Research and teaching labs ask us for a programmable benchtop spin coater, which spreads liquid into a thin, even film on a small flat wafer.
It will stand in a fume hood and be used by many people, some of them careless.

1. Volume and price: about 120 a year. It is a middle-priced instrument: cost matters, but not above film quality or safety.
2. Wafers: 50.8 mm across and 0.28 mm thick. They are held from behind by vacuum, and their backs must stay dry.
3. Running: 200 to 8,000 rpm, ramps up to 5,000 rpm/s, no resonance in that range. Run-out at the chuck is 0.05 mm at most.
4. Size: at most 270 wide, 450 deep and 340 mm high when closed, without plugs and hoses. One person carries it: 14 kg at most.
5. Services, all at the rear: 230 V by IEC C14; house vacuum by 6.35 mm tube, 57 to 85 kPa below atmosphere; an 18 mm bore hose to a waste bottle below the bench, which is on the extract.
6. Liquids: photoresist, isopropanol and water, up to 5 ml a run. Leaks must not reach the electrics.
7. Liquid sucked in through the chuck must not reach the vacuum supply. Hold at least 15 ml of it, and let users empty it without moving the machine.
8. Users set speed, ramp and time at the machine, in thin gloves. A micro-USB socket is wanted too.
9. Liquid is dropped on with the guard shut, in full view. Opening the guard, losing grip or pressing Stop ends the run, with the chuck at rest within 2 s.
10. Daily cleaning: the chuck comes off by hand, the bowl with a screwdriver at most.
11. The closed top bears a resting hand, 50 N. Rooms are at 15 to 35 °C.

The maker is a small instrument builder with a general machine shop and assembly benches. It buys from local sheet-metal, casting, moulding, printing, plating, spinning, welding and electronics firms.

# The design

## What the wafer asks for

The wafer weighs 1.3 g. Laid 1 mm off centre at 8,000 rpm, it pulls sideways with 0.0013 × 0.001 × 838² = 0.9 N. The vacuum switch permits a run from 50 kPa. Counting only the area of the chuck's grooves, about 205 mm², that holds it with 10 N; at a friction of 0.2, 2 N resists sliding.

The rotating parts come to about 0.000012 kg m². A ramp of 5,000 rpm/s (524 rad/s²) then takes 0.006 N m, and the shaft seal perhaps 0.01 more. A 60 W motor rated at 0.07 N m has ample margin without gearing.

The chuck is 40 mm across, so the wafer overhangs by 5.4 mm all round and keeps liquid away from the grooves.

## Main choices

| Question | Chosen | Weighed | Why it loses |
|---|---|---|---|
| Drive | frameless motor on a hollow shaft | belt from a motor alongside | loads the bearings sideways, for torque that isn't needed |
| Vacuum path | up through the shaft, sealed below the motor | complete motor with solid shaft | the rotary seal would sit above the motor, in the wet zone |
| Controls | sloping panel in front of the bowl | beside the bowl | a 215 mm bowl leaves 55 mm of the 270 allowed; the keypad needs 99 even on end |
| Guard | loose clear lid between corner angles | hinged lid | opens to about 500 mm high and drips at its hinge |
| Lid | 5 mm toughened glass, 0.65 kg | acrylic, 0.31 kg | somebody will clean it with acetone, and a crazed guard can break |
| Caught liquid | jar outside the rear wall | jar inside | every emptying would bring liquid past the electrics |

The front slopes at 42° over 148 mm, which takes the keypad, a 20 × 4 character display and 18 keys.

## A spindle that doesn't rock

The motor hangs from a 10 mm plate on four steel pillars, 14 mm thick and 138.5 long. The 2 mm floor barely holds their feet upright. Taken as hinged there, the pillars give 4 × 3EI/L³ = 1.8 kN/mm. With about 2.5 kg above them that is 135 Hz, and top speed is 133 Hz. A thick base plate would add mass, so a folded 1.5 mm brace is clamped between pillars and plate and screwed to both sides and the rear wall. The estimate with it is about 235 Hz, still to be tested.

Two 608 bearings run under a wave washer. The chuck drops on a 1:5 taper. On a plain bore with 0.03 mm play over 8 mm, its rim could tip by 0.03 / 8 × 20 = 0.075 mm. A D-shaped tip drives it, and an O-ring seals it.

## Keeping liquid where it belongs

- **Bowl:** its floor falls from a crown to a gutter, and the whole bowl leans 2° to a drain in front. The drain spigot hangs free in an 18 mm pipe, so the bowl lifts straight out.
- **Drip pan:** it lies under the whole bowl, sealed to the spindle's nose and to the cabinet roof. The waste pipe is welded into it and runs to the rear without a joint inside.
- **Spindle nose:** it rises 1 mm into the chuck's skirt. What still enters leaves by four weep holes into the pan.
- **Vacuum line:** it falls 6 mm from the spindle to the trap and ends in a dip tube, 5 mm below the jar's rim. Valve and switch draw from above the rim.

## Stopping

A magnet on the lid closes a reed switch under the deck. It is glued on with epoxy, as glass takes no thread for a screw. If it is lost, no run starts; but if it drops onto the deck above the switch, it passes for a closed lid, so the bond has to be tested with acetone. The deck is aluminium, because steel would divert the field. Lid, vacuum switch and Stop key each clear a latch that turns the motor bridge off, and resistors then brake the motor. The brake gives about 0.02 N m at top speed, fading with speed, and the seal about 0.01. Rest comes after about 0.000012 × 838 / 0.02 × ln 3 = 0.55 s.

## Pieces for 120 machines a year

Moulds and castings would not earn back their tools, so shapes come from flat sheet, bar, tube and simple spinning formers.

| Pieces | Material | Process and what it asks |
|---|---|---|
| Chassis (2 mm), cover, control panel, housing (1.5 mm) | steel DC01 | laser, fold, powder coat; inside bends of one thickness |
| Deck | aluminium 5052 | the same |
| Brace, supply hood | galvanised DX51D | laser, fold |
| Bowl | aluminium 5052, PTFE-coated | spinning; round form, rounded corners |
| Drip pan, waste pipe | stainless 304 | spinning; bending; welded together |
| Chuck, spindle housing, bearing cap, speed disc | aluminium 6061 | turning, then milling |
| Shaft | stainless 420 | turning, gun drilling, hardening, grinding; run-out grooves |
| Motor plate, vacuum block, trap head | aluminium 6061 | milling |
| Pillars | steel 11SMnPb30 | turning, zinc |
| Lid; catch jar | toughened glass; PMP | cut, drilled and ground by a glazier before toughening; turning |
| Keypad film and spacer | PET; polyester film | laser |
| Roof gasket | foam | cut flat |

Bought: motor kit, bearings, seals, valve, vacuum switch, optical fork, 24 V supply, C14 inlet, rocker, display, key domes, reed switch, fittings, feet and fasteners.

## Order of assembly

1. Fit inlet, driver board, valve and trap to the chassis.
2. Build and leak-test the spindle; bolt it to plate, brace, pillars and drip pan.
3. Lower this into the chassis and slide it back until the waste pipe passes the rear wall. Add supply and hood.
4. Fit cover, housing, bowl and deck, then the control panel.
5. Add hatch, jar, chuck and lid. Test earth, run-out and interlocks.

## Check against the brief

The float and the stiffer sheet asked for below aren't in the model yet. Its release waits for both, and for the buyer's answers about the feet and the lid's edges.

| Target | Verdict |
|---|---|
| 120 a year, middle price | processes suit the volume; not costed |
| 50.8 mm wafer, dry back | overhang 5.4 mm; dryness to be tested |
| 200 to 8,000 rpm, 5,000 rpm/s | torque suffices; to be tested, software still to be written |
| No resonance | missed: on its rubber feet the whole machine is estimated to rock at 13 to 42 Hz, which is 780 to 2,520 rpm; how far the chuck then moves is to be tested. To lift 13 Hz past 133, the feet would have to be (133 / 13)² = 105 times as stiff, so we ask the buyer: may it rock there if the film stays even? |
| Run-out 0.05 mm | to be tested |
| 270 × 450 × 340 mm | met: 238 × 400 × 299 over screw heads, rocker and knob |
| 14 kg | estimated at about 11.5 kg; to be weighed |
| Rear services | met: C14 inlet, push-in union for 6.35 mm tube and 18 mm hose stub, all in the rear wall. The weakest vacuum, 57 kPa, is only 7 above the switch's 50; whether that covers losses and the switch's scatter is to be tested |
| Photoresist, isopropanol, water | wetted parts are aluminium, stainless, EPDM, PTFE, PP, PE and PMP; a soak test in the resists used is still open |
| No leaks to the electrics | pan and seals provided; to be tested |
| Nothing sucked in reaches the vacuum supply | dip tube and jar provided; to be tested. Missed once the jar is full, as four runs of 5 ml can make it: a float must then shut the trap's outlet, and still leave room for 15 ml. It may displace 17.7 − 15 = 2.7 ml at most; how it is guided past the dip tube, seals and lets go again has to be worked out |
| Jar of 15 ml, emptied in place | met: π/4 × 30² × 25 = 17.7 ml below the dip tube; it hangs 16 mm above the bench and is free after 12 |
| Set at the machine, in gloves | 9 mm keys, about 5 N; to be tested |
| USB | met: micro-B socket in the panel |
| Liquid added with the guard shut | met: 9 mm hole in the clear lid |
| At rest in 2 s | estimated at 0.55 s; to be tested |
| Cleaning | met: chuck by hand; four deck and two bowl screws. The deck stays on its reed switch's short cable, so it has to be held while the bowl is lifted out |
| 50 N on the lid | met: about 5 MPa in the 5 mm glass lid, perhaps three times that at the knob's hole, against a strength of about 120; about 40 MPa in the deck's folded edge if one side, 226 mm long, bore it all, against a yield point of at least 160 |
| 15 to 35 °C | about 20 W leaves through vents; to be tested |

Weak spots, all still open:

- The whole machine's lowest flexible resonances are estimated at 136 to 148 Hz with an acrylic lid, only just above the motor's top speed; the glass one, 0.34 kg heavier, may bring the lowest below it. The pillars' 135 Hz was too close as well, so a tap test, with the heavier glass lid on, has to show which sheet bends, and that sheet must be stiffened.
- The lip seal will need changing, at a guess every 1,000 running hours. To reach it, the speed sensor is taken out through the rear hatch and the vacuum block lowered; the motor stays closed. A life test has to set the interval.
- The free-hanging drain lets the extract draw from the pan as well as the bowl: 64 mm² of gap against 79 mm² of spigot. The bowl's share has to be measured, and the gap narrowed if vapour lingers under the lid.
- Nothing warns of a full jar. The float must therefore also end the run, through the vacuum switch.
- The glass lid is loose: dropped, or knocked on an edge, it can burst into crumbs. We ask the buyer: must its edges be framed?

design.py (build123d, millimetres) builds the pieces and their assembly, and ends with product, the parts list, where each made piece names the folder of its shop programs. Its other words: bodies: what moves as one, the first standing still; joins: how the copies of a body hold; joints: a tree, each at 0 in the pose drawn; after: joints that move first; holds_by: the pair that keeps a setting, or hand, or load; loose: taken away before the rest moves; stops: copies that meet at the end of a range; cables: drawn only; order: each copy with the way it comes from, and how far; show: about six seconds of the product at work; comes_out: pulls right out; along: threaded on before the wire is fixed; in_place: wound, tied or threaded where it sits; yearly: how many are made in a year; spec: the ratings, loads, sizes and flows of such a product; drives: what moves each axis; tools: tool points with their payload; harnesses: wires and cables with their ends, holds and runs, cut to length. Part 1 of 3:

FILE: design.py
"""Programmable benchtop spin coater: a vacuum chuck on a direct-drive hollow spindle, in a bowl under a loose clear lid."""

from math import cos, radians, sin, tan

from build123d import *


UP, DOWN, RIGHT, LEFT, REAR, FRONT = (0, 0, 1), (0, 0, -1), (1, 0, 0), (-1, 0, 0), (0, 1, 0), (0, -1, 0)
STAND = (Align.CENTER, Align.CENTER, Align.MIN)
HANG = (Align.CENTER, Align.CENTER, Align.MAX)
BOTH = (-1, 1)

# Fasteners and ports
G18 = 9.73  # ISO 228 G1/8
PITCH = {2: 0.4, 3: 0.5, 4: 0.7, 5: 0.8, G18: 0.907, 12: 1.5, 36: 1.5}
TAP_DRILL = {2: 1.6, 3: 2.5, 4: 3.3, 5: 4.2, G18: 8.8, 36: 34.5}
CLEAR = {3: 3.4, 4: 4.5, 5: 5.5}
LOOSE_HOLE = 5  # for M4, across bends
CLINCH_HOLE = {3: 4.2, 4: 5.4}
WASHER_T, LOCK_WASHER_T, NUT_T = 0.8, 0.5, 3.2  # M4
TAB_W, TAB_T, TAB_L = 6.3, 0.8, 9  # IEC 61210 flat tab
DRILL_POINT = 0.3  # height of a 118 degree point, in diameters
BREAK, LEAD_IN = 0.3, 0.5  # chamfers on free edges and on fits
PLAY = 0.03  # of spigots and slide fits, off the shaft

# Cabinet; the spindle stands on the z axis
WIDTH = 230
HALF = WIDTH / 2
NOSE = 110
SLOPE = 42
CABINET_H = 178
FOOT_D, FOOT_H, FOOT_WEB, FOOT_X, FOOT_INSET = 25, 15, 5, 92, 28
SHEET = 1.5  # every inside bend radius is one thickness
CHASSIS_T, CHASSIS_FLANGE, FLANGE_HOLE = 2, 18, 11
COVER_FLANGE, COVER_LIP, DRIP_LIP, INNER_W = 16, 19, 10, 194
GASKET_T, GASKET_GAP, SPACER = 1.5, 1, (5.3, 10)
LIP_BEAD, CORNER_BEAD = 3, 6  # of sealant
SEAM = 0.3
FOLD_PLAY = 0.4  # a side, for powder and folds where one folded piece lies in another
VENT_L, VENT_W, VENT_PITCH = 32, 3, 8
HATCH_VENTS, HATCH_VENT_RISE, FLOOR_VENTS, FLOOR_VENT_INSET = (8, 2), 8, 12, 30
HATCH_X, HATCH_Z, HATCH_SIZE, HATCH_OPENING, HATCH_SCREWS = -11, 92, (80, 128), (70, 98), (60, 112)
SIDE_SCREW_Y, SIDE_SCREW_DROP = (-170, -30, 70), 25
FLOOR_Z = FOOT_H + CHASSIS_T
TOP_Z = FOOT_H + CABINET_H
ROOF_Z = TOP_Z - GASKET_GAP
FRONT_Y = -HALF - NOSE
NOSE_Z = TOP_Z - NOSE * tan(radians(SLOPE))
SLOPE_L = NOSE / cos(radians(SLOPE))
LIP_Y = -HALF + (SHEET + GASKET_GAP) / sin(radians(SLOPE)) - GASKET_GAP / tan(radians(SLOPE))
LIP_S = SLOPE_L + (SHEET + GASKET_GAP) / tan(radians(SLOPE)) - GASKET_GAP / sin(radians(SLOPE)) - COVER_LIP
ROOF_Y = LIP_Y + 2 * SHEET * tan(radians(SLOPE / 2))
LIP_FLAT = COVER_LIP + LIP_Y - ROOF_Y
EDGE_SCREW_X, EDGE_SCREW_S, EDGE_SCREW_Z = 108, (17, 104.5), 47
ROW_SCREW_X, ROW_SCREW_S = 83, 139.5

# Upper housing, deck and lid
HOUSING_H = 76
HOUSING_SCREW_X, HOUSING_SCREW_Y, BOWL_OPENING = 95, 85, 212
TRAY_Z = TOP_Z + SHEET
DECK_Z = TOP_Z + HOUSING_H
DECK_OPENING = 194
DECK_FLANGE = 14
DECK_SCREW_X, DECK_SCREW_DROP = 75.5, 7
CORNER_LEG, CORNER_H = 26.5, 24
LID_W, LID_T, LID_HOLE = 228.5, 5, 9
LID_TOP = DECK_Z + LID_T
KNOB_AT, KNOB_D, KNOB_H, KNOB_STEM = (0, 44), 25.5, 23.5, 11
KNOB_NECK, KNOB_RIM, KNOB_R, KNOB_LAND, KNOB_CROWN, KNOB_STEP = 16, (18.5, 21), 1.5, 21, 19, 1
KNOB_HOLE, KNOB_WASHER_D, KNOB_WASHER_T = 6, 18, 1  # a hole narrower than the glass is thick could crack it in toughening
KNOB_Z = LID_TOP + KNOB_WASHER_T
KNOB_THREAD = 9
MAGNET_AT, MAGNET_D, MAGNET_T = (-88, -88), 10, 2
REED_HOLES, REED_HEAD, REED_HOLE = 19, 5.6, 3.6
REED_T = 6
GLAND_AT, GLAND_THREAD, GLAND_HOLE, GLAND_STEM, GLAND_H, GLAND_GRIP, REED_CABLE = (-78, -97), 12, 12.3, 8, 22, 8, 3.2  # EN 62444 M12 x 1.5

# Bowl; its heights count from the underside of its gutter
FALL = 2  # bowl and waste pipe slope toward their outlets
BOWL_D, BOWL_UPPER_D, BOWL_STEP, BOWL_CORNER = 207, 212, 53, 3
GUTTER_R, CROWN_R, CROWN_H, CROWN_Z, RIM_Z = 80, 28, 3, 194, 261.5
BOWL_H = 77  # as spun, before the rim is cut level
RIM_SEAL_GRIP, RIM_SEAL_WALL, RIM_SEAL_REACH, RIM_SEAL_BITE = 3, 1.2, 5, 0.4
BOWL_SCREW_X, SEAL_WASHER_D, SEAL_WASHER_T = 91, 19, 1.5
HEAD_SEAL = (4.9, 8.6, 1)  # bonded seal for M4
BOWL_HOLE, BOWL_SCREW_HOLE = 42, 6
COLLAR_D = 52
DRAIN_AT, SPIGOT_D, SPIGOT_HOLE, SPIGOT_WALL, SPIGOT_L = (0, -93), 12, 12.1, 1, 24

# Drip pan and waste pipe
PAN_D, PAN_CORNER, PAN_PLAY, PAN_SEAL_T, PAN_SEAL_GAP = 214, 4, 0.25, 6, 4.3
POST_D, POST_THREAD = 12, 9
PIPE_D, PIPE_WALL, PIPE_BEND = 18, 1.5, 36
PIPE_DROP, PIPE_HEADING, PIPE_X, PIPE_STUB, PIPE_HOLE, PIPE_GROMMET_D, GROMMET_LIP = 63, 30, 93, 25, 24, 30, 1.5

# Chuck
CHUCK_D, CHUCK_T, CHUCK_TOP = 40, 4, 202
GROOVES, GROOVE_W, GROOVE_DEPTH = (11, 18, 29), 1, 0.4
CHANNEL_ANGLE = 110
CHUCK_H, HUB_D, SKIRT_BORE, SKIRT_DEPTH, FINGER_BEVEL = 23, 15, 35, 1.8, 1.5
SOCKET_DEPTH, SOCKET_CORNER, SOCKET_PLAY = 19, 1.6, 0.2
CHUCK_RING, SOCKET_RING, RING_GROOVE_D, RING_GROOVE_W = (7.5, 1.5), 2.5, 10.5, 2
TAPER, TAPER_START, TAPER_L = 1 / 5, 4.5, 8  # DIN 254
CHUCK_Z = CHUCK_TOP - CHUCK_H

# Spindle
BEARING_BORE, BEARING_D, BEARING_W = 8, 22, 7  # 608
SHAFT_BORE, SHAFT_CENTRE, SHOULDER_D = 3, 3.6, 12
TIP_D, TIP_L, TIP_GAP, SHAFT_FLAT = 6, 6.5, 0.5, 2.4
RELIEF_W, RELIEF_DEPTH = 1.5, 0.2
SEAL_BORE, SEAL_D, SEAL_W = 6, 16, 5
V_RING_D, V_RING_H = 12, 2.8  # V-8A, as fitted
STATOR_D, STATOR_BORE, STACK, END_TURNS, LEAD_REACH = 50, 26, 20, 6, 44
TEETH, COIL_W, COIL_DEPTH, TOOTH_TIP = 9, 10, 7, 1.5
ROTOR_D, ROTOR_BORE, ROTOR_L = 25, 10, 22
BEARING_SEAT, ROTOR_SEAT, SLIDE_SEAT = BEARING_BORE + 0.005, ROTOR_BORE + 0.02, BEARING_BORE - PLAY  # k5, p6, e7
TAPER_END = SLIDE_SEAT - TAPER * TAPER_L
BODY_D, BODY_L, PILOT_D, BOLT_CIRCLE, BODY_THREAD, MOTOR_ROOM = 68, 50, 30, 58, 10, 43
LEAD_ANGLE, LEAD_NOTCH, SHAFT_GAP = 115, 8, 0.5
NOSE_TOP, WELL_D, WELL_Z, WEEP_D, WEEP_Z, WEEP_DEPTH = 199, 20, 175.5, 5, 176, 6.5
CAP_T, CAP_SPIGOT, CAP_REGISTER, CAP_BORE, CAP_COUNTERBORE, PRELOAD_GAP = 10, 4, 2, 19, (8, 4.5), 1.2
BLOCK_W, BLOCK_H, BLOCK_R, CHAMBER_D, CHAMBER_DEPTH = 50, 41, 4, 44, 15
NUT_ROOM_D, NUT_ROOM_DEPTH = 24, 3
PORT_H, PORT_THREAD, PORT_BORE, SUMP_D, SUMP_H, KEY_HOLE = 12, 8, 4, 8, 11, 8
DISC_D, DISC_T, DISC_HUB, DISC_HUB_D, DISC_SLOTS, SLOT_W, SLOT_DEPTH = 42, 1, 15, 14, 6, 3.5, 5
STOP_D, STOP_GAP = 22, 0.2
FORK_W, FORK_EAR, FORK_EAR_T, FORK_WINDOW, FORK_THREAD = 6.2, 10.5, 3, 7, 7
PLATE_W, PLATE_T, PLATE_R, PLATE_COUNTERBORE = 104, 10, 8, (10, 5.5)
PILLAR_D, PILLAR_L, PILLAR_PITCH, PILLAR_THREAD = 14, 138.5, 84, 12
BRACE_FRONT, BRACE_LIP, BRACE_REAR_W, BRACE_SCREW_X, BRACE_SCREW_Y = -55, 10, 200, 80, (-40, 70)
PILLAR_WASHER = (5.3, 10, 0.6)  # serrated: locks the screw and earths the spindle
STATOR_RISE, UPPER_BEARING_RISE, LOWER_BEARING_DROP, SHAFT_TAIL = 15, 56, 4, 3
BRACE_Z = FLOOR_Z + PILLAR_L
PLATE_Z = BRACE_Z + SHEET
BODY_Z = PLATE_Z - BODY_L
STATOR_Z = BODY_Z + STATOR_RISE
ROTOR_Z = STATOR_Z + (STACK - ROTOR_L) / 2
LEAD_Z = STATOR_Z - END_TURNS
UPPER_BEARING_Z = BODY_Z + UPPER_BEARING_RISE
LOWER_BEARING_Z = BODY_Z - LOWER_BEARING_DROP
DISC_Z = LOWER_BEARING_Z - DISC_HUB
BLOCK_Z = BODY_Z - CAP_T - BLOCK_H
SEAL_Z = BLOCK_Z + BLOCK_H - CHAMBER_DEPTH - NUT_ROOM_DEPTH - SEAL_W
SHAFT_Z = SEAL_Z - SHAFT_TAIL
TAPER_Z = CHUCK_Z + TAPER_START
SHAFT_L = CHUCK_Z + SOCKET_DEPTH - TIP_GAP - SHAFT_Z
SHAFT_THREAD, SHAFT_PITCH = (9, 19), 1  # M8 x 1, from the lower end
BODY_H = NOSE_TOP - BODY_Z
PAN_Z = PLATE_Z + PLATE_T
PAN_H = ROOF_Z - SHEET - PAN_SEAL_GAP - PAN_Z
NOSE_RING, JAR_RING, RING_SEAT = (29.5, 2), (35.5, 2), 2.75  # each O-ring lies in a triangular groove

# Resist trap, outside on the rear wall
TRAP_X, TRAP_Z, TRAP_W, TRAP_H, TRAP_R = 54, 37, 46, 62, 1
TRAP_PORT_H, SWITCH_PORT_H, RISER_D, RISER_R, TRAP_SCREW_X, TRAP_SCREW_H = 25, 45, 4.5, 10, 18, 37.5
FITTING_HOLE, SWITCH_HOLE = 17, 27
DIP_D, DIP_L, DIP_SEAT, DIP_TOP = 6, 15, 6.05, 22
JAR_THREAD, JAR_SOCKET, JAR_TAPPED = 36, 17, 14.5  # M36 x 1.5
JAR_D, JAR_BORE, JAR_L, JAR_FLOOR, JAR_GRIP = 35, 30, 21, 3, 6
JAR_COLLAR_D, JAR_COLLAR_T, JAR_NECK, JAR_LAND, JAR_RELIEF = 44, 4, 12, 3, 3

# Keypad; places are measured from its middle
KEYPAD_S, KEYPAD_W, KEYPAD_H, KEYPAD_R = 71, 181, 99, 1.5
WINDOW_W, WINDOW_H, WINDOW_R = 183, 100, 1
CARRIER_H = 118
CIRCUIT_T, SPACER_T, FILM_T = 0.8, 0.35, 0.15
KEY_W, KEY_R, KEY_PITCH, FIRST_KEY = 9, 2, 12.4, (13.8, 1)
KEY_COLUMNS = ((0, 1, 2, 4), (0, 1, 2, 3, 5), (0, 1, 2, 3, 4, 5), (0, 1, 2))
KEYS = [(FIRST_KEY[0] + column * KEY_PITCH, FIRST_KEY[1] - row * KEY_PITCH) for row, columns in enumerate(KEY_COLUMNS) for column in columns]
DOME_D, DOME_W, DOME_TRAVEL = 10.4, 8.8, 0.25
DISPLAY_AT, VIEW_W, VIEW_H, VIEW_R = (-37.5, -15.5), 78, 25, 1
BEZEL_W, BEZEL_H, DISPLAY_HOLES, DISPLAY_POST = 97, 40, (93, 55), 10  # 20 x 4 character module
DISPLAY_ADAPTER, DISPLAY_PLUG, PIN_PITCH, PIN_W, PIN_H = 9, (-34, 18), 2.54, 0.64, 6
USB_AT, USB_W, USB_H = (-22, 42), 11.5, 7
USB_CUTOUT, USB_GASKET_WEB, USB_GASKET_T = (USB_W + 1, USB_H + 1), 3, 5
TAIL_AT, TAIL_W, TAIL_H = (62, -42), 32, 12
BOARD_T = 1.6
CONTROLLER_Y, CONTROLLER_W, CONTROLLER_H, CONTROLLER_POST = 36, 140, 38, 5
CONTROLLER_HOLES = [(-66, -10), (-6, -10), (66, -10), (-66, 15), (66, 15)]

# Electrics and vacuum
ROCKER_X, ROCKER_Z, ROCKER_CUTOUT, ROCKER_TILT, ROCKER_PIVOT = -73.5, 58, (22, 28), 14, 0.5
ROCKER_DEPTH, ROCKER_TABS = 19, {"1": (-5.5, -6), "2": (5.5, -6), "3": (-5.5, 6), "4": (5.5, 6)}
INLET_X, INLET_Z, INLET_CUTOUT, INLET_HOLES, INLET_FLANGE = -78, 62, (28.5, 33), 40, 3  # IEC 60320 C14
INLET_DEPTH, INLET_TABS, INLET_EARTH = 38, {"L": (8, -6), "N": (-8, -6)}, (0, 8)
SUPPLY_AT, SUPPLY_SIZE, SUPPLY_HOLES = (30, -125), (129, 97, 30), [(13.5, -14.5), (13.5, 18.5)]
TERMINALS, TERMINAL_PITCH, TERMINAL_INSET, TERMINAL_STEP, TERMINAL_H, TERMINAL_BARRIER = 7, 9.5, 7, 8, 16, 14
HOOD_W, HOOD_H, HOOD_FOOT, HOOD_ROOF, HOOD_FALL, HOOD_GAP = 156, 58, 20, 110, 5, 1.5
HOOD_HOLES = [(i * 45, 12.5) for i in BOTH]
DRIVER_AT, DRIVER_W, DRIVER_H, DRIVER_POST = (0, 80), 120, 56, 10
DRIVER_HOLES = [(x, j * (DRIVER_H / 2 - 4)) for x in (4 - DRIVER_W / 2, 12, DRIVER_W / 2 - 4) for j in BOTH]
HEAT_BAR, HEAT_BAR_HOLES, PAD_L, PAD_T = (70, 20, 6), 58, 48, 2.5
VALVE_AT, VALVE_W, VALVE_L, VALVE_PORT = (PIPE_X, 25, 25), 22, 32, 10
VALVE_HOLES, VALVE_HOLE_H, VALVE_SEAT, PLUNGER_L, VALVE_STROKE = 22, 19.5, 18, 22, 1.5
BRACKET_W, BRACKET_FOOT, BRACKET_H, BRACKET_SCREW_X = 40, 26, 35, -18
SWITCH_CHAMBER, SWITCH_PISTON, SWITCH_STEM, SWITCH_STROKE = 8, (19, 2), (4, 14), 0.8
SWITCH_L, SWITCH_TAB_PITCH, SWITCH_TAB_L = 32, 12, 8
VACUUM_TUBE, TUBE_WALL, FITTING_L, TUBE_DEPTH, TUBE_PLAY = 6.35, 1, 16, 14, 0.15
COLLET_DEPTH, COLLET_L, COLLET_BITE = 2, 7, 0.1
VACUUM_BULKHEAD, BULKHEAD_L = 14, 20  # M14 x 1
PUMP_TUBE_L = HALF - BULKHEAD_L - VALVE_AT[1] - VALVE_L / 2 - FITTING_L + 2 * TUBE_DEPTH
FLOOR_TIES = [(-97, 10), (-97, -60), (-97, -125), (-62, -55), (-62, 5), (-38, 18), (-38, -18), (45, -3)]
PILLAR_TIE_Z = 105
FLOOR_STUDS = [(-79, -22), (-48, -192), (-80, -100), (-28, -200)]  # for the earth wires of inlet, supply, cover and panel
COVER_STUD, CARRIER_STUD, STUD_D, LUG_T = (-66, 105), (28, -42), 4, 1
EARTH_TAB_BEND, EARTH_TAB_ANGLE = 7, 45

# Wires, from pin 1 on: net and colour. Sockets: JST series, x, y, turn and wires
POWER_WIRES = {"+24V": "red", "GND": "black"}
PHASE_WIRES = {"U": "yellow", "V": "red", "W": "black"}
HALL_WIRES = {"+5V": "red", "GND": "black", "HALL_U": "blue", "HALL_V": "green", "HALL_W": "white"}
TACH_WIRES = {"+5V": "red", "GND": "black", "TACH": "white"}
VACUUM_WIRES = {"VACUUM": "violet", "GND": "black"}
VALVE_WIRES = {"COIL_24V": "red", "COIL": "black"}
LINK_WIRES = {"+5V": "red", "GND": "black", "VACUUM": "violet", "TACH": "white", "ENABLE": "green", "FAULT": "orange", "PWM": "yellow", "BRAKE": "blue", "VALVE": "grey"}
LID_WIRES = {"LID_5V": "brown", "LID": "white"}
KEY_WIRES = {**{f"COL{k}": "grey" for k in range(1, 6)}, **{f"ROW{k}": "white" for k in range(4, 0, -1)}, "STOP": "red", "GND": "black"}
DISPLAY_WIRES = {"GND": "black", "+5V": "red", "SDA": "green", "SCL": "yellow"}
DRIVER_SOCKETS = {"J1": ("VH", -52, -8, 270, POWER_WIRES), "J2": ("VH", 0, 22.5, 0, PHASE_WIRES), "J3": ("PH", 28, 24, 0, HALL_WIRES), "J4": ("PH", 44, 24, 0, TACH_WIRES),
                  "J5": ("PH", -32, -22.5, 0, VACUUM_WIRES), "J6": ("XH", 45, -22.5, 0, VALVE_WIRES), "J7": ("XH", -9, -22.5, 0, LINK_WIRES)}
CONTROLLER_SOCKETS = {"J1": ("XH", -10, 14, 0, LINK_WIRES), "J2": ("PH", -54, -10, 0, LID_WIRES), "J3": ("PH", 46, 14, 0, KEY_WIRES), "J4": ("XH", -48, 14, 0, DISPLAY_WIRES)}


# Places: a seat lies on an outer face, with its z pointing out of the work


def seat(x, y, z, out=UP):
    return Plane((x, y, z), x_dir=RIGHT if out[2] else Vector(UP).cross(Vector(out)), z_dir=out).location


def above(places, height):
    return [place * Pos(0, 0, height) for place in places]


def behind(places, depth):
    return [place * Location((0, 0, -depth), (180, 0, 0)) for place in places]


def bolt_circle(z, start, out):
    return [seat(BOLT_CIRCLE / 2 * cos(radians(a)), BOLT_CIRCLE / 2 * sin(radians(a)), z, out) for a in range(start, 360, 90)]


def pillar_seats(z, out):
    return [seat(i * PILLAR_PITCH / 2, j * PILLAR_PITCH / 2, z, out) for i in BOTH for j in BOTH]


PANEL = Location((0, FRONT_Y, NOSE_Z), (SLOPE, 0, 0))
PANEL_OUT, PANEL_IN = tuple(Plane(PANEL).z_dir), tuple(-Plane(PANEL).z_dir)
KEYPAD = PANEL * Pos(0, KEYPAD_S, -SHEET)
DISPLAY = KEYPAD * Pos(*DISPLAY_AT, -DISPLAY_POST)
CONTROLLER = KEYPAD * Location((0, CONTROLLER_Y, -CONTROLLER_POST), (180, 0, 0))
DRIVER = Pos(*DRIVER_AT, FOOT_H + DRIVER_POST)
SUPPLY = Pos(*SUPPLY_AT, FLOOR_Z)
HOOD = SUPPLY * Pos(0, SUPPLY_SIZE[1] / 2 + HOOD_GAP)
BOWL = Location((0, 0, CROWN_Z), (FALL, 0, 0)) * Pos(0, 0, -CROWN_H - SHEET)
RIM = Pos(0, (CROWN_Z - RIM_Z) * tan(radians(FALL)), RIM_Z)
POST_L = (BOWL.position.Z - PAN_Z - SHEET) / cos(radians(FALL))
ROCKER = seat(ROCKER_X, FRONT_Y, ROCKER_Z, FRONT)
INLET = seat(INLET_X, HALF, INLET_Z, REAR)
HATCH = seat(HATCH_X, HALF, HATCH_Z, REAR)
VALVE = Pos(*VALVE_AT)
BRACKET = Pos(VALVE_AT[0] + VALVE_W / 2 + CHASSIS_T, VALVE_AT[1], FLOOR_Z)
FORK = seat(0, BLOCK_W / 2, DISC_Z + DISC_T / 2, REAR)
BLOCK_PORT = seat(BLOCK_W / 2, 0, BLOCK_Z + PORT_H, RIGHT)
TRAP = Pos(TRAP_X, HALF + TRAP_W / 2, TRAP_Z)
TRAP_KNEES = [(RISER_R, 0, TRAP_PORT_H), (-RISER_R, 0, TRAP_PORT_H), (0, -RISER_R, SWITCH_PORT_H)]  # where each port's bore meets its riser
TRAP_PORTS = [seat(x, -TRAP_W / 2, z, FRONT) for x, _, z in TRAP_KNEES]
TRAP_DEPTHS = [(TRAP_W / 2 + y, z + RISER_D / 2 - JAR_SOCKET) for _, y, z in TRAP_KNEES]
TRAP_IN, TRAP_OUT, SWITCH_PORT = [TRAP * port for port in TRAP_PORTS]
TRAP_HOLES = [seat(i * TRAP_SCREW_X, TRAP_W / 2, TRAP_SCREW_H, REAR) for i in BOTH]
GLAND = Pos(*GLAND_AT, TRAY_Z)
VACUUM_IN = seat(VALVE_AT[0], HALF, VALVE_AT[2] + VALVE_PORT, REAR)
PIPE_START = Vector(*DRAIN_AT, PAN_Z + SHEET) + Vector(0, CROWN_Z - PAN_Z) * tan(radians(FALL))
PIPE_KNEE = PIPE_START - Vector(0, 0, PIPE_DROP)
PIPE_ELBOW = PIPE_KNEE + Vector(1, tan(radians(PIPE_HEADING)), -tan(radians(FALL)) / cos(radians(PIPE_HEADING))) * PIPE_X
PIPE_RUN = Vector(0, 1, -tan(radians(FALL)))
DRAIN_OUT = seat(*(PIPE_ELBOW + PIPE_RUN * (HALF - PIPE_ELBOW.Y)), REAR)
PIPE_END = DRAIN_OUT.position + PIPE_RUN * PIPE_STUB
MOUTH, INNER_MOUTH = Pos(0, 0, FITTING_L), seat(0, 0, -BULKHEAD_L, DOWN)
HOME = Pos(0, 0, -TUBE_DEPTH)  # from a fitting's mouth to the tube's end
VALVE_PORTS = [seat(0, j * VALVE_L / 2, VALVE_PORT, (0, j, 0)) for j in BOTH]
DISPLAY_POSTS = [(DISPLAY_AT[0] + i * DISPLAY_HOLES[0] / 2, DISPLAY_AT[1] + j * DISPLAY_HOLES[1] / 2) for i in BOTH for j in BOTH]
CONTROLLER_POSTS = [(x, CONTROLLER_Y - y) for x, y in CONTROLLER_HOLES]
HATCH_HOLES = [(i * HATCH_SCREWS[0] / 2, j * HATCH_SCREWS[1] / 2) for i in BOTH for j in BOTH]
BRACKET_HOLES = [(BRACKET_SCREW_X, j * VALVE_HOLES / 2) for j in BOTH]

SLOPE_SEATS = [PANEL * Pos(i * ROW_SCREW_X, ROW_SCREW_S) for i in (-1, 0, 1)] + [PANEL * Pos(i * EDGE_SCREW_X, s) for i in BOTH for s in EDGE_SCREW_S]
FRONT_SEATS = [seat(i * EDGE_SCREW_X, FRONT_Y, EDGE_SCREW_Z, FRONT) for i in BOTH]
SILL_SEATS = [seat(i * ROW_SCREW_X, FRONT_Y, FOOT_H + FLANGE_HOLE, FRONT) for i in BOTH]
PANEL_SEATS = SLOPE_SEATS + FRONT_SEATS + SILL_SEATS
LOW_SEATS = [seat(i * HALF, y, FOOT_H + FLANGE_HOLE, (i, 0, 0)) for i in BOTH for y in SIDE_SCREW_Y]
HIGH_SEATS = [seat(i * HALF, HALF - FLANGE_HOLE, TOP_Z - SIDE_SCREW_DROP, (i, 0, 0)) for i in BOTH]
BRACE_SIDE_SEATS = [seat(i * HALF, y, PLATE_Z - FLANGE_HOLE, (i, 0, 0)) for i in BOTH for y in BRACE_SCREW_Y]
BRACE_REAR_SEATS = [seat(i * BRACE_SCREW_X, HALF, BRACE_Z + FLANGE_HOLE, REAR) for i in BOTH]
SIDE_SEATS = LOW_SEATS + HIGH_SEATS + BRACE_SIDE_SEATS
TRAP_SEATS = [TRAP * place for place in TRAP_HOLES]
HATCH_SEATS = [HATCH * Pos(x, y, SHEET) for x, y in HATCH_HOLES]
FOOT_SEATS = [seat(i * FOOT_X, y, FOOT_H, DOWN) for i in BOTH for y in (FRONT_Y + FOOT_INSET, HALF - FOOT_INSET)]
HOUSING_SEATS = [seat(i * HOUSING_SCREW_X, j * HOUSING_SCREW_Y, TRAY_Z) for i in BOTH for j in BOTH]
BOWL_SEATS = [BOWL * Pos(i * BOWL_SCREW_X, 0) for i in BOTH]
RISERS = [seat(x, y, JAR_SOCKET, DOWN) for x, y, _ in TRAP_KNEES]
MOTOR_SEATS = bolt_circle(PAN_Z + SHEET, 0, UP)
WEEP_HOLES = [Rot(0, 0, a) * seat(PILOT_D / 2, 0, WEEP_Z - BODY_Z, RIGHT) for a in range(45, 360, 90)]
DECK_SEATS = [seat(i * DECK_SCREW_X, j * HALF, DECK_Z - DECK_SCREW_DROP, (0, j, 0)) for j in BOTH for i in BOTH]
REED_SEATS = [seat(MAGNET_AT[0] + i * REED_HOLES / 2, MAGNET_AT[1], DECK_Z) for i in BOTH]
KNOB_SEATS = [seat(*KNOB_AT, LID_TOP), seat(*KNOB_AT, DECK_Z, DOWN)]
INLET_SEATS = [INLET * Pos(i * INLET_HOLES / 2, 0) for i in BOTH]
SUPPLY_SEATS = behind([SUPPLY * Pos(x, y) for x, y in SUPPLY_HOLES], CHASSIS_T)
HEAT_BAR_SEATS = behind([DRIVER * Pos(i * HEAT_BAR_HOLES / 2, 0) for i in BOTH], DRIVER_POST)
DRIVER_SEATS = [DRIVER * Pos(x, y) for x, y in DRIVER_HOLES]
BRACKET_SEATS = behind([BRACKET * Pos(x, y) for x, y in BRACKET_HOLES], CHASSIS_T)
HOOD_SEATS = behind([HOOD * Pos(x, y) for x, y in HOOD_HOLES], CHASSIS_T)
VALVE_SEATS = [VALVE * seat(-VALVE_W / 2, j * VALVE_HOLES / 2, VALVE_HOLE_H, LEFT) for j in BOTH]
RING_SEATS = [seat(x, y, FLOOR_Z) for x, y in FLOOR_STUDS]
TAB_SEATS = behind([seat(-HALF, *COVER_STUD, LEFT), KEYPAD * Pos(*CARRIER_STUD)], SHEET)
TIE_SEATS = [seat(x, y, FLOOR_Z) for x, y in FLOOR_TIES]
CHASSIS_NUTS = (behind(LOW_SEATS + SILL_SEATS + HATCH_SEATS, SHEET + CHASSIS_T) + behind(HIGH_SEATS, SHEET + FOLD_PLAY + CHASSIS_T)
                + behind(FOOT_SEATS, CHASSIS_T) + behind(TRAP_SEATS, TRAP_W + CHASSIS_T))
COVER_NUTS = behind(SLOPE_SEATS[:3] + HOUSING_SEATS, 2 * SHEET + GASKET_GAP) + behind(SLOPE_SEATS[3:] + FRONT_SEATS, 2 * SHEET)
BRACE_NUTS = behind(BRACE_SIDE_SEATS, 2 * SHEET + FOLD_PLAY) + behind(BRACE_REAR_SEATS, CHASSIS_T + SHEET)
DECK_NUTS = behind(DECK_SEATS, 2 * SHEET + FOLD_PLAY)


# Features, added to the part that is being built


def holes(places, d, depth):
    with Locations(*places):
        Cylinder(d / 2, depth, align=HANG, mode=Mode.SUBTRACT)


def drill_depth(d, thread_depth):
    return thread_depth + round(3 * PITCH[d])


def drilled_holes(places, d, depth):
    holes(places, d, depth)
    with Locations(*behind(places, depth)):
        Cone(d / 2, 0, DRILL_POINT * d, align=STAND, mode=Mode.SUBTRACT)


def tapped_holes(places, d, depth):
    drilled_holes(places, TAP_DRILL[d], drill_depth(d, depth))
    holes(places, d, depth)


def turned(*outline, mode=Mode.ADD):
    """Revolves an outline of (diameter, height) about z."""
    with BuildSketch(Plane.XZ) as half:
        Polygon(*[(d / 2, z) for d, z in outline], align=None)
    revolve(half.sketch, Axis.Z, mode=mode)


def hexagon(across_flats, z, height, mode=Mode.ADD):
    with BuildSketch(Plane.XY.offset(z)) as section:
        RegularPolygon(across_flats / 2, 6, major_radius=False)
    extrude(section.sketch, height, mode=mode)


def flange(corner, way, inward, width, leg, t=SHEET, angle=90):
    """A bend and its leg. corner: the middle of the sharp outside edge; way: how the sheet runs up to it; leg: outside length."""
    setback = 2 * t * tan(radians(angle / 2))
    plane = Plane(Vector(corner) - Vector(way) * setback, x_dir=way, z_dir=Vector(way).cross(Vector(inward)))
    run = Vector(cos(radians(angle)), sin(radians(angle))) * (leg - setback)
    with BuildSketch(plane) as section:
        with BuildLine():
            outer = CenterArc((0, 2 * t), 2 * t, -90, angle)
            inner = CenterArc((0, 2 * t), t, -90, angle)
            Polyline(outer @ 1, outer @ 1 + run, inner @ 1 + run, inner @ 1)
            Line(inner @ 0, outer @ 0)
        make_face()
    extrude(section.sketch, width / 2, both=True)


# Cabinet


def make_chassis():
    """Floor and rear wall in one sheet"""
    t, side, front = CHASSIS_T, HALF - SHEET, FRONT_Y + SHEET
    middle, length = (front + HALF) / 2, HALF - front - 4 * t
    low, high = FOOT_H + CHASSIS_FLANGE + t, ROOF_Z - 3 * t
    with BuildPart() as chassis:
        with Locations((0, middle, FOOT_H)):
            Box(2 * side - 4 * t, length, t, align=STAND)
        flange((0, HALF, FOOT_H), REAR, UP, 2 * (side - FOLD_PLAY) - 4 * t, ROOF_Z - FOOT_H - 2 * SHEET, t)
        flange((0, front, FOOT_H), FRONT, UP, INNER_W, CHASSIS_FLANGE, t)
        for i in BOTH:
            flange((i * side, middle, FOOT_H), (i, 0, 0), UP, length - 2 * t, CHASSIS_FLANGE, t)
            flange((i * (side - FOLD_PLAY), HALF, (low + high) / 2), (i, 0, 0), FRONT, high - low, CHASSIS_FLANGE, t)
        holes(CHASSIS_NUTS, CLINCH_HOLE[4], t)
        holes(pillar_seats(FLOOR_Z, UP), CLEAR[5], t)
        holes(BRACKET_SEATS + HOOD_SEATS, CLEAR[4], t)
        holes(SUPPLY_SEATS + HEAT_BAR_SEATS + INLET_SEATS, CLEAR[3], t)
        holes(behind(DRIVER_SEATS, DRIVER_POST), CLINCH_HOLE[3], t)
        holes(RING_SEATS, STUD_D, t)
        holes([VACUUM_IN], VACUUM_BULKHEAD + 0.5, t)
        holes([DRAIN_OUT], PIPE_HOLE, t)
        holes(BRACE_REAR_SEATS, LOOSE_HOLE, t)
        holes(bolt_circle(FLOOR_Z, 45, UP), KEY_HOLE, t)  # the vacuum block's screws come out through these, for a new lip seal
        with BuildSketch(INLET):
            RectangleRounded(*INLET_CUTOUT, 1)
        with BuildSketch(HATCH):
            RectangleRounded(*HATCH_OPENING, 6)
        with BuildSketch(seat(TRAP_X, HALF, TRAP_Z, REAR)):
            with Locations((0, TRAP_PORT_H)):
                SlotCenterToCenter(2 * RISER_R, FITTING_HOLE)
            with Locations((0, SWITCH_PORT_H)):
                Circle(SWITCH_HOLE / 2)
                Rectangle(2 * RISER_R + 2, SWITCH_PORT_H - TRAP_PORT_H, align=(Align.CENTER, Align.MAX))
        with BuildSketch(seat(SUPPLY_AT[0], FRONT_Y + FLOOR_VENT_INSET, FLOOR_Z)):
            with GridLocations(VENT_PITCH, 0, FLOOR_VENTS, 1):
                SlotOverall(VENT_L, VENT_W, rotation=90)
        extrude(amount=-t, mode=Mode.SUBTRACT)
    return chassis.part


def make_hatch():
    """Lets the warm air out; the driver's plugs and the speed sensor are reached through it"""
    with BuildPart() as hatch:
        with BuildSketch():
            RectangleRounded(*HATCH_SIZE, 4)
            with Locations((0, HATCH_VENT_RISE)):
                with GridLocations(VENT_PITCH, VENT_L + VENT_PITCH, *HATCH_VENTS):
                    SlotOverall(VENT_L, VENT_W, rotation=90, mode=Mode.SUBTRACT)
        extrude(amount=SHEET)
        holes([(x, y, SHEET) for x, y in HATCH_HOLES], CLEAR[4], SHEET)
    return hatch.part


def make_cover():
    """Roof and both sides in one sheet. Its front lip runs under the control panel from side to side, and its drip lip laps over the rear wall."""
    drip_y = HALF + FOLD_PLAY + SHEET
    middle, length = (ROOF_Y + drip_y) / 2 - SHEET, drip_y - 2 * SHEET - ROOF_Y
    side_y = -HALF + 3 * SHEET / sin(radians(SLOPE)) - (2 * SHEET + GASKET_GAP) / tan(radians(SLOPE))
    knee = 3 * SHEET * tan(radians(45 - SLOPE / 2))
    with BuildPart() as cover:
        with Locations((0, middle, ROOF_Z)):
            Box(WIDTH - 4 * SHEET, length, SHEET, align=HANG)
        flange((0, LIP_Y, ROOF_Z), FRONT, DOWN, WIDTH - 4 * SHEET, COVER_LIP, angle=SLOPE)
        with Locations(PANEL * Pos(0, LIP_S, -SHEET - GASKET_GAP)):
            Box(WIDTH, LIP_FLAT - 1, SHEET, align=(Align.CENTER, Align.MIN, Align.MAX))
        flange((0, drip_y, ROOF_Z), REAR, DOWN, WIDTH - 4 * SHEET, DRIP_LIP)
        with BuildSketch(Plane.YZ.offset(-HALF), Plane.YZ.offset(HALF - SHEET)):
            Polygon((HALF, FOOT_H), (HALF, ROOF_Z - 2 * SHEET), (side_y, ROOF_Z - 2 * SHEET), (FRONT_Y + 3 * SHEET, NOSE_Z - knee), (FRONT_Y + 3 * SHEET, FOOT_H), align=None)
        extrude(amount=SHEET)
        first, last, high = knee + SEAM, LIP_S - 2 * SEAM, NOSE_Z - knee - SEAM
        for i in BOTH:
            flange((i * HALF, middle, ROOF_Z), (i, 0, 0), DOWN, length, COVER_FLANGE)
            flange((PANEL * Pos(i * HALF, (first + last) / 2, -SHEET)).position, PANEL_OUT, (-i, 0, 0), last - first, COVER_FLANGE)
            flange((i * HALF, FRONT_Y + SHEET, (FOOT_H + high) / 2), FRONT, (-i, 0, 0), high - FOOT_H, COVER_FLANGE)
        holes(COVER_NUTS, CLINCH_HOLE[4], SHEET)
        holes(SIDE_SEATS, LOOSE_HOLE, SHEET)
        holes(TAB_SEATS[:1], STUD_D, SHEET)
        holes([(0, 0, ROOF_Z)], BOWL_OPENING, SHEET)
        holes([(*GLAND_AT, ROOF_Z)], GLAND_HOLE, SHEET)
    return cover.part


def make_roof_gasket():
    """One skin over the cover's roof and lip, squeezed by housing and control panel: what enters the seam between these runs off at the sides"""
    centre, down_slope = (ROOF_Y, ROOF_Z - 2 * SHEET), -Vector(cos(radians(SLOPE)), sin(radians(SLOPE))) * LIP_FLAT
    with BuildPart() as gasket:
        with BuildSketch(Plane.YZ):
            with BuildLine():
                under, over = [CenterArc(centre, 2 * SHEET + rise, 90, SLOPE) for rise in (0, GASKET_T)]
                Polyline(under @ 1, under @ 1 + down_slope, over @ 1 + down_slope, over @ 1)
                Polyline(under @ 0, (HALF, ROOF_Z), (HALF, ROOF_Z + GASKET_T), over @ 0)
            make_face()
        extrude(amount=HALF, both=True)
        holes([(0, 0, TRAY_Z)], BOWL_OPENING, SHEET + GASKET_GAP)
        holes([GLAND], GLAND_HOLE, SHEET + GASKET_GAP)
        holes(HOUSING_SEATS, SPACER[1] + 0.5, SHEET + GASKET_GAP)
        holes(SLOPE_SEATS[:3], CLEAR[4], SHEET + GASKET_GAP)
    return gasket.part


def make_lip_bead():
    """Sealant behind the seam and the bend relief between the cover's lip and its side"""
    along = Vector(cos(radians(SLOPE)), sin(radians(SLOPE)))
    with BuildPart() as bead:
        with BuildSketch(Plane.YZ):
            with BuildLine():
                bend = CenterArc((0, 0), SHEET, 90, SLOPE)
                tip = bend @ 1 - along * LIP_FLAT
                heel = tip + Vector(along.Y, -along.X) * LIP_BEAD
                Polyline(bend @ 1, tip, heel, heel - along * (heel.X / along.X), bend @ 0)
            make_face()
        extrude(amount=LIP_BEAD / 2, both=True)
    return bead.part


def make_control_panel():
    angle = 90 - SLOPE
    with BuildPart() as panel:
        with Locations((0, FRONT_Y + SHEET / 2, FOOT_H)):
            Box(WIDTH, SHEET, NOSE_Z - FOOT_H - 2 * SHEET * tan(radians(angle / 2)), align=STAND)
        flange((0, FRONT_Y, NOSE_Z), UP, REAR, WIDTH, SLOPE_L, angle=angle)
        with BuildSketch(PANEL * Pos(0, KEYPAD_S)):
            RectangleRounded(WINDOW_W, WINDOW_H, WINDOW_R)
        with BuildSketch(ROCKER):
            Rectangle(*[size + 0.2 for size in ROCKER_CUTOUT])  # room for the powder
        extrude(amount=-SHEET, mode=Mode.SUBTRACT)
        holes(PANEL_SEATS, LOOSE_HOLE, SHEET)
    return panel.part


def make_keypad_carrier():
    """Welded behind the panel's window; the keypad sticks to its face, display and controller hang behind it."""
    with BuildPart() as carrier:
        with BuildSketch():
            RectangleRounded(INNER_W, CARRIER_H, 3)
            with Locations(DISPLAY_AT):
                RectangleRounded(BEZEL_W + 1, BEZEL_H + 1, 1, mode=Mode.SUBTRACT)
            with Locations(USB_AT):
                SlotOverall(*USB_CUTOUT, mode=Mode.SUBTRACT)
            with Locations(TAIL_AT):
                RectangleRounded(TAIL_W, TAIL_H, 2, mode=Mode.SUBTRACT)
        extrude(amount=-SHEET)
        holes(DISPLAY_POSTS + CONTROLLER_POSTS, CLINCH_HOLE[3], SHEET)
        holes([CARRIER_STUD], STUD_D, SHEET)
    return carrier.part


def make_valve_bracket():
    """An angle that holds the valve at the height of the vacuum inlet"""
    t, hole_z = CHASSIS_T, VALVE_AT[2] + VALVE_HOLE_H - FLOOR_Z
    with BuildPart() as bracket:
        with Locations((-BRACKET_FOOT / 2 - t, 0)):
            Box(BRACKET_FOOT - 2 * t, BRACKET_W, t, align=STAND)
        flange((0, 0, 0), RIGHT, UP, BRACKET_W, BRACKET_H, t)
        holes([(x, y, t) for x, y in BRACKET_HOLES], CLINCH_HOLE[4], t)
        holes([seat(0, j * VALVE_HOLES / 2, hole_z, RIGHT) for j in BOTH], CLEAR[3], t)
    return bracket.part


def make_supply_hood():
    """Walls the mains supply off from the spindle, and sheds what drips past the panel into the floor's vents"""
    with BuildPart() as hood:
        with Locations((0, HOOD_FOOT / 2 + SHEET)):
            Box(HOOD_W, HOOD_FOOT - 2 * SHEET, SHEET, align=STAND)
        flange((0, 0, 0), FRONT, UP, HOOD_W, HOOD_H - 2 * SHEET * tan(radians(45 + HOOD_FALL / 2)))
        flange((0, SHEET, HOOD_H), UP, FRONT, HOOD_W, HOOD_ROOF, angle=90 + HOOD_FALL)
        holes([(x, y, SHEET) for x, y in HOOD_HOLES], CLINCH_HOLE[4], SHEET)
    return hood.part


# Upper housing, bowl and lid


def make_housing():
    """A folded tray, whose walls meet corner to corner. It is sealed: what passes the deck's edge leaves by its opening, into the drip pan."""
    flat, relief = WIDTH - 4 * SHEET, 2 * SHEET + 0.5
    with BuildPart() as housing:
        with Locations((0, 0, TOP_Z)):
            Box(flat, flat, SHEET, align=STAND)
        for way in (LEFT, RIGHT, FRONT, REAR):
            flange((way[0] * HALF, way[1] * HALF, TOP_Z), way, UP, flat, HOUSING_H)
            with Locations(seat(way[0] * HALF, way[1] * HALF, (TOP_Z + relief + DECK_Z) / 2, way)):
                Box(WIDTH - 2 * SHEET - SEAM, HOUSING_H - relief, SHEET, align=HANG)
        holes(DECK_SEATS + HOUSING_SEATS, CLEAR[4], SHEET)
        holes([(0, 0, TRAY_Z)], BOWL_OPENING, SHEET)
        holes([GLAND], GLAND_HOLE, SHEET)
    return housing.part


def make_corner_bead():
    """Sealant in a corner of the housing, over seam and bend relief, from the floor to behind the corner angle"""
    with BuildPart() as bead:
        Box(CORNER_BEAD, CORNER_BEAD, DECK_Z - DECK_FLANGE - 1 - TRAY_Z, align=Align.MIN)
        floor = bead.edges().group_by(Axis.Z)[0]
        fillet([floor.sort_by(Axis.X)[0], floor.sort_by(Axis.Y)[0]], SHEET)
        split(bisect_by=Plane((CORNER_BEAD, 0, 0), z_dir=(-1, -1, 0)))
    return bead.part


def make_corner_angle():
    with BuildPart() as angle:
        with Locations((CORNER_LEG / 2 + SHEET, SHEET / 2)):
            Box(CORNER_LEG - 2 * SHEET, SHEET, CORNER_H, align=HANG)
        flange((0, 0, -CORNER_H / 2), LEFT, REAR, CORNER_H, CORNER_LEG)
    return angle.part


def make_deck():
    """Folded down all round, to bear a hand; aluminium, so that the lid's magnet reaches the reed switch under it."""
    half = HALF - SHEET - FOLD_PLAY
    flat, relief = 2 * half - 4 * SHEET, 2 * SHEET + 0.5
    with BuildPart() as deck:
        with BuildSketch(Plane.XY.offset(DECK_Z)):
            Rectangle(flat, flat)
            Circle(DECK_OPENING / 2, mode=Mode.SUBTRACT)
        extrude(amount=-SHEET)
        for way in (LEFT, RIGHT, FRONT, REAR):
            flange((way[0] * half, way[1] * half, DECK_Z), way, DOWN, flat, DECK_FLANGE)
            with Locations(seat(way[0] * half, way[1] * half, DECK_Z - (relief + DECK_FLANGE) / 2, way)):
                Box(2 * (half - SHEET) - SEAM, DECK_FLANGE - relief, SHEET, align=HANG)
        holes(DECK_NUTS, CLINCH_HOLE[4], SHEET)
        with Locations(*REED_SEATS):
            CounterSinkHole(REED_HOLE / 2, REED_HEAD / 2, SHEET, 90)
    return deck.part


def spun_wall(mandrel):
    """The section of a sheet that lies on this line."""
    with BuildSketch(Plane.XZ) as wall:
        with BuildLine():
            add(mandrel)
            offset(amount=SHEET, side=Side.RIGHT)
        make_face()
    return wall.sketch


def bowl_mandrel():
    """The inside of the bowl: crown, cone, gutter and stepped wall."""
    low, high = BOWL_D / 2, BOWL_UPPER_D / 2
    with BuildLine() as line:
        FilletPolyline((0, CROWN_H + SHEET), (CROWN_R, CROWN_H + SHEET), (GUTTER_R, SHEET), (low, SHEET), (low, BOWL_STEP), (high, BOWL_STEP + high - low), (high, BOWL_H), radius=BOWL_CORNER)
    return line.wire()


def make_bowl():
    """Spun aluminium, coated with green PTFE. The cone sheds into the gutter, and the gutter falls to the drain in front."""
    with BuildPart() as bowl:
        revolve(spun_wall(bowl_mandrel()), Axis.Z)
        split(bisect_by=Plane(BOWL.inverse() * RIM), keep=Keep.BOTTOM)
        holes([(0, 0, CROWN_H + SHEET)], BOWL_HOLE, SHEET)
        holes([(i * BOWL_SCREW_X, 0, SHEET) for i in BOTH], BOWL_SCREW_HOLE, SHEET)
        holes([(*DRAIN_AT, SHEET)], SPIGOT_HOLE, SHEET)
    return bowl.part


def make_drain_spigot():
    """Welded in flush with the gutter; it hangs free in the waste pipe's mouth, so that the bowl lifts straight out"""
    return make_ring(SPIGOT_D - 2 * SPIGOT_WALL, SPIGOT_D, SPIGOT_L)

def pan_mandrel():
    with BuildLine() as line:
        FilletPolyline((0, SHEET), (PAN_D / 2, SHEET), (PAN_D / 2, PAN_H), radius=PAN_CORNER)
    return line.wire()


def make_drip_pan():
    """Parts the wet side from the electrics: what passes the deck, the bowl's screws or the spindle's well leaves by the waste pipe"""
    with BuildPart() as pan:
        revolve(spun_wall(pan_mandrel()), Axis.Z)
        holes([(0, 0, SHEET)], PILOT_D + PAN_PLAY, SHEET)
        holes(bolt_circle(SHEET, 0, UP), CLEAR[4], SHEET)
        holes([(PIPE_START.X, PIPE_START.Y, SHEET)], PIPE_D + PAN_PLAY, SHEET)
    return pan.part


def make_bowl_post():
    """Welded on the pan, and tapped blind; it carries the bowl and earths its bare underside"""
    with BuildPart() as post:
        Cylinder(POST_D / 2, POST_L + 1, align=HANG)
        split(bisect_by=Plane(Location((0, 0, -POST_L), (-FALL, 0, 0))))
        tapped_holes([seat(0, 0, 0)], 4, POST_THREAD)
    return post.part


def pipe_path():
    with BuildLine() as path:
        FilletPolyline(PIPE_START, PIPE_KNEE, PIPE_ELBOW, PIPE_END, radius=PIPE_BEND)
    return path.wire()


def make_waste_pipe():
    """Drain and exhaust in one, without a joint inside the cabinet; its stub takes the hose to a waste bottle on the extract"""
    path = pipe_path()
    with BuildPart() as pipe:
        with BuildSketch(Plane(path @ 0, z_dir=path % 0)):
            Circle(PIPE_D / 2)
            Circle(PIPE_D / 2 - PIPE_WALL, mode=Mode.SUBTRACT)
        sweep(path=path)
    return pipe.part


def make_lid():
    """Glass, drilled and ground before it is toughened; fibre washers keep the knob and its screw's head off it"""
    with BuildPart() as lid:
        with BuildSketch():
            RectangleRounded(LID_W, LID_W, 2)
        extrude(amount=LID_T)
        chamfer(lid.edges().filter_by(Axis.Z, reverse=True), LEAD_IN)
        holes([(0, 0, LID_T)], LID_HOLE, LID_T)
        holes([(*KNOB_AT, LID_T)], KNOB_HOLE, LID_T)
    return lid.part


def make_knob():
    land = KNOB_H - KNOB_STEP
    with BuildPart() as knob:
        turned((0, 0), (KNOB_STEM, 0), (KNOB_STEM, KNOB_NECK), *[(KNOB_D, z) for z in KNOB_RIM], (KNOB_LAND, land), (KNOB_CROWN + KNOB_STEP / 2, land), (KNOB_CROWN, KNOB_H), (0, KNOB_H))
        rims = knob.edges().filter_by(GeomType.CIRCLE).group_by(SortBy.RADIUS)
        fillet([*rims[-1], rims[0].sort_by(Axis.Z)[-1]], KNOB_R)
        tapped_holes([seat(0, 0, 0, DOWN)], 4, KNOB_THREAD)
    return knob.part


# Spindle


def chuck_socket():
    """The D that the shaft's flat drives"""
    with BuildSketch() as socket:
        Circle((TIP_D + SOCKET_PLAY) / 2)
        with Locations((0, SHAFT_FLAT + SOCKET_PLAY)):
            Rectangle(TIP_D, 2, align=(Align.CENTER, Align.MIN), mode=Mode.SUBTRACT)
        fillet(socket.vertices().group_by(Axis.Y)[-1], SOCKET_CORNER)
    return socket.sketch


def make_chuck():
    """Carries a 50.8 wafer, which overhangs it. It drops over the shaft's flat before its O-ring grips, and seats on the taper alone."""
    skirt, ceiling, round_depth, mouth = CHUCK_H - CHUCK_T, CHUCK_H - CHUCK_T + SKIRT_DEPTH, TAPER_START + TAPER_L, SLIDE_SEAT + SOCKET_PLAY
    with BuildPart() as chuck:
        turned((mouth + 2 * LEAD_IN, 0), (HUB_D - 2 * LEAD_IN, 0), (HUB_D, LEAD_IN), (HUB_D, ceiling), (SKIRT_BORE, ceiling), (SKIRT_BORE, skirt),
               (CHUCK_D - 2 * FINGER_BEVEL, skirt), (CHUCK_D, skirt + FINGER_BEVEL),  # fingertips hook under the rim
               (CHUCK_D, CHUCK_H - BREAK), (CHUCK_D - 2 * BREAK, CHUCK_H), (SHAFT_BORE, CHUCK_H), (SHAFT_BORE, round_depth),
               (TAPER_END, round_depth), (mouth, TAPER_START - SOCKET_PLAY / TAPER), (mouth, 0.8))
        extrude(Pos(0, 0, round_depth) * chuck_socket(), SOCKET_DEPTH - round_depth, mode=Mode.SUBTRACT)
        holes([(0, 0, SOCKET_RING + RING_GROOVE_W / 2)], RING_GROOVE_D, RING_GROOVE_W)  # squeezes the O-ring by 16%
        with BuildSketch(Plane.XY.offset(CHUCK_H)):
            for d in reversed(GROOVES):
                Circle((d + GROOVE_W) / 2)
                Circle((d - GROOVE_W) / 2, mode=Mode.SUBTRACT)
            Rectangle(GROOVES[-1], GROOVE_W, rotation=CHANNEL_ANGLE)  # leads the vacuum to the rings
        extrude(amount=-GROOVE_DEPTH, mode=Mode.SUBTRACT)
    return chuck.part


def relieved(d, shoulder, way=1):
    """The end of a ground seat, with the groove in which the wheel runs out at its shoulder."""
    root, edge = d - 2 * RELIEF_DEPTH, shoulder - way * RELIEF_W
    return [(d, edge), (root, edge), (root, shoulder)][::way]


def make_shaft():
    """Hollow, with a centre in each mouth"""
    lower, rotor, upper = LOWER_BEARING_Z - SHAFT_Z, ROTOR_Z - SHAFT_Z, UPPER_BEARING_Z - SHAFT_Z
    (start, end), root, guide, taper = SHAFT_THREAD, BEARING_BORE - 1.6, ROTOR_BORE - PLAY, TAPER_Z - SHAFT_Z
    with BuildPart() as shaft:
        turned((0, 0), (SEAL_BORE - 1, 0), (SEAL_BORE, 1.5), *relieved(SEAL_BORE, start),  # seal journal
               (BEARING_BORE - 2 * LEAD_IN, start), (BEARING_BORE, start + LEAD_IN), (BEARING_BORE, end), (root, end), (root, end + RELIEF_W),  # thread
               (SLIDE_SEAT, end + RELIEF_W), (SLIDE_SEAT, lower), (BEARING_SEAT, lower), *relieved(BEARING_SEAT, lower + BEARING_W),  # disc and lower bearing
               (guide, lower + BEARING_W), (guide, rotor), (ROTOR_SEAT, rotor), *relieved(ROTOR_SEAT, rotor + ROTOR_L), (SHOULDER_D, rotor + ROTOR_L),  # rotor
               (SHOULDER_D, upper), *relieved(BEARING_SEAT, upper, -1), (BEARING_SEAT, upper + BEARING_W),  # upper bearing
               (SLIDE_SEAT, upper + BEARING_W), (SLIDE_SEAT, taper), (TAPER_END + TAPER * TIP_GAP, SHAFT_L - TIP_L),  # chuck seat
               (TIP_D, SHAFT_L - TIP_L), (TIP_D, SHAFT_L - BREAK), (TIP_D - 2 * BREAK, SHAFT_L), (0, SHAFT_L))
        with Locations((0, SHAFT_FLAT, SHAFT_L)):
            Box(TIP_D, 2, TIP_L, align=(Align.CENTER, Align.MIN, Align.MAX), mode=Mode.SUBTRACT)
        with Locations(seat(0, 0, 0, DOWN), seat(0, 0, SHAFT_L)):
            CounterSinkHole(SHAFT_BORE / 2, SHAFT_CENTRE / 2, SHAFT_L / 2, 60)
    return shaft.part
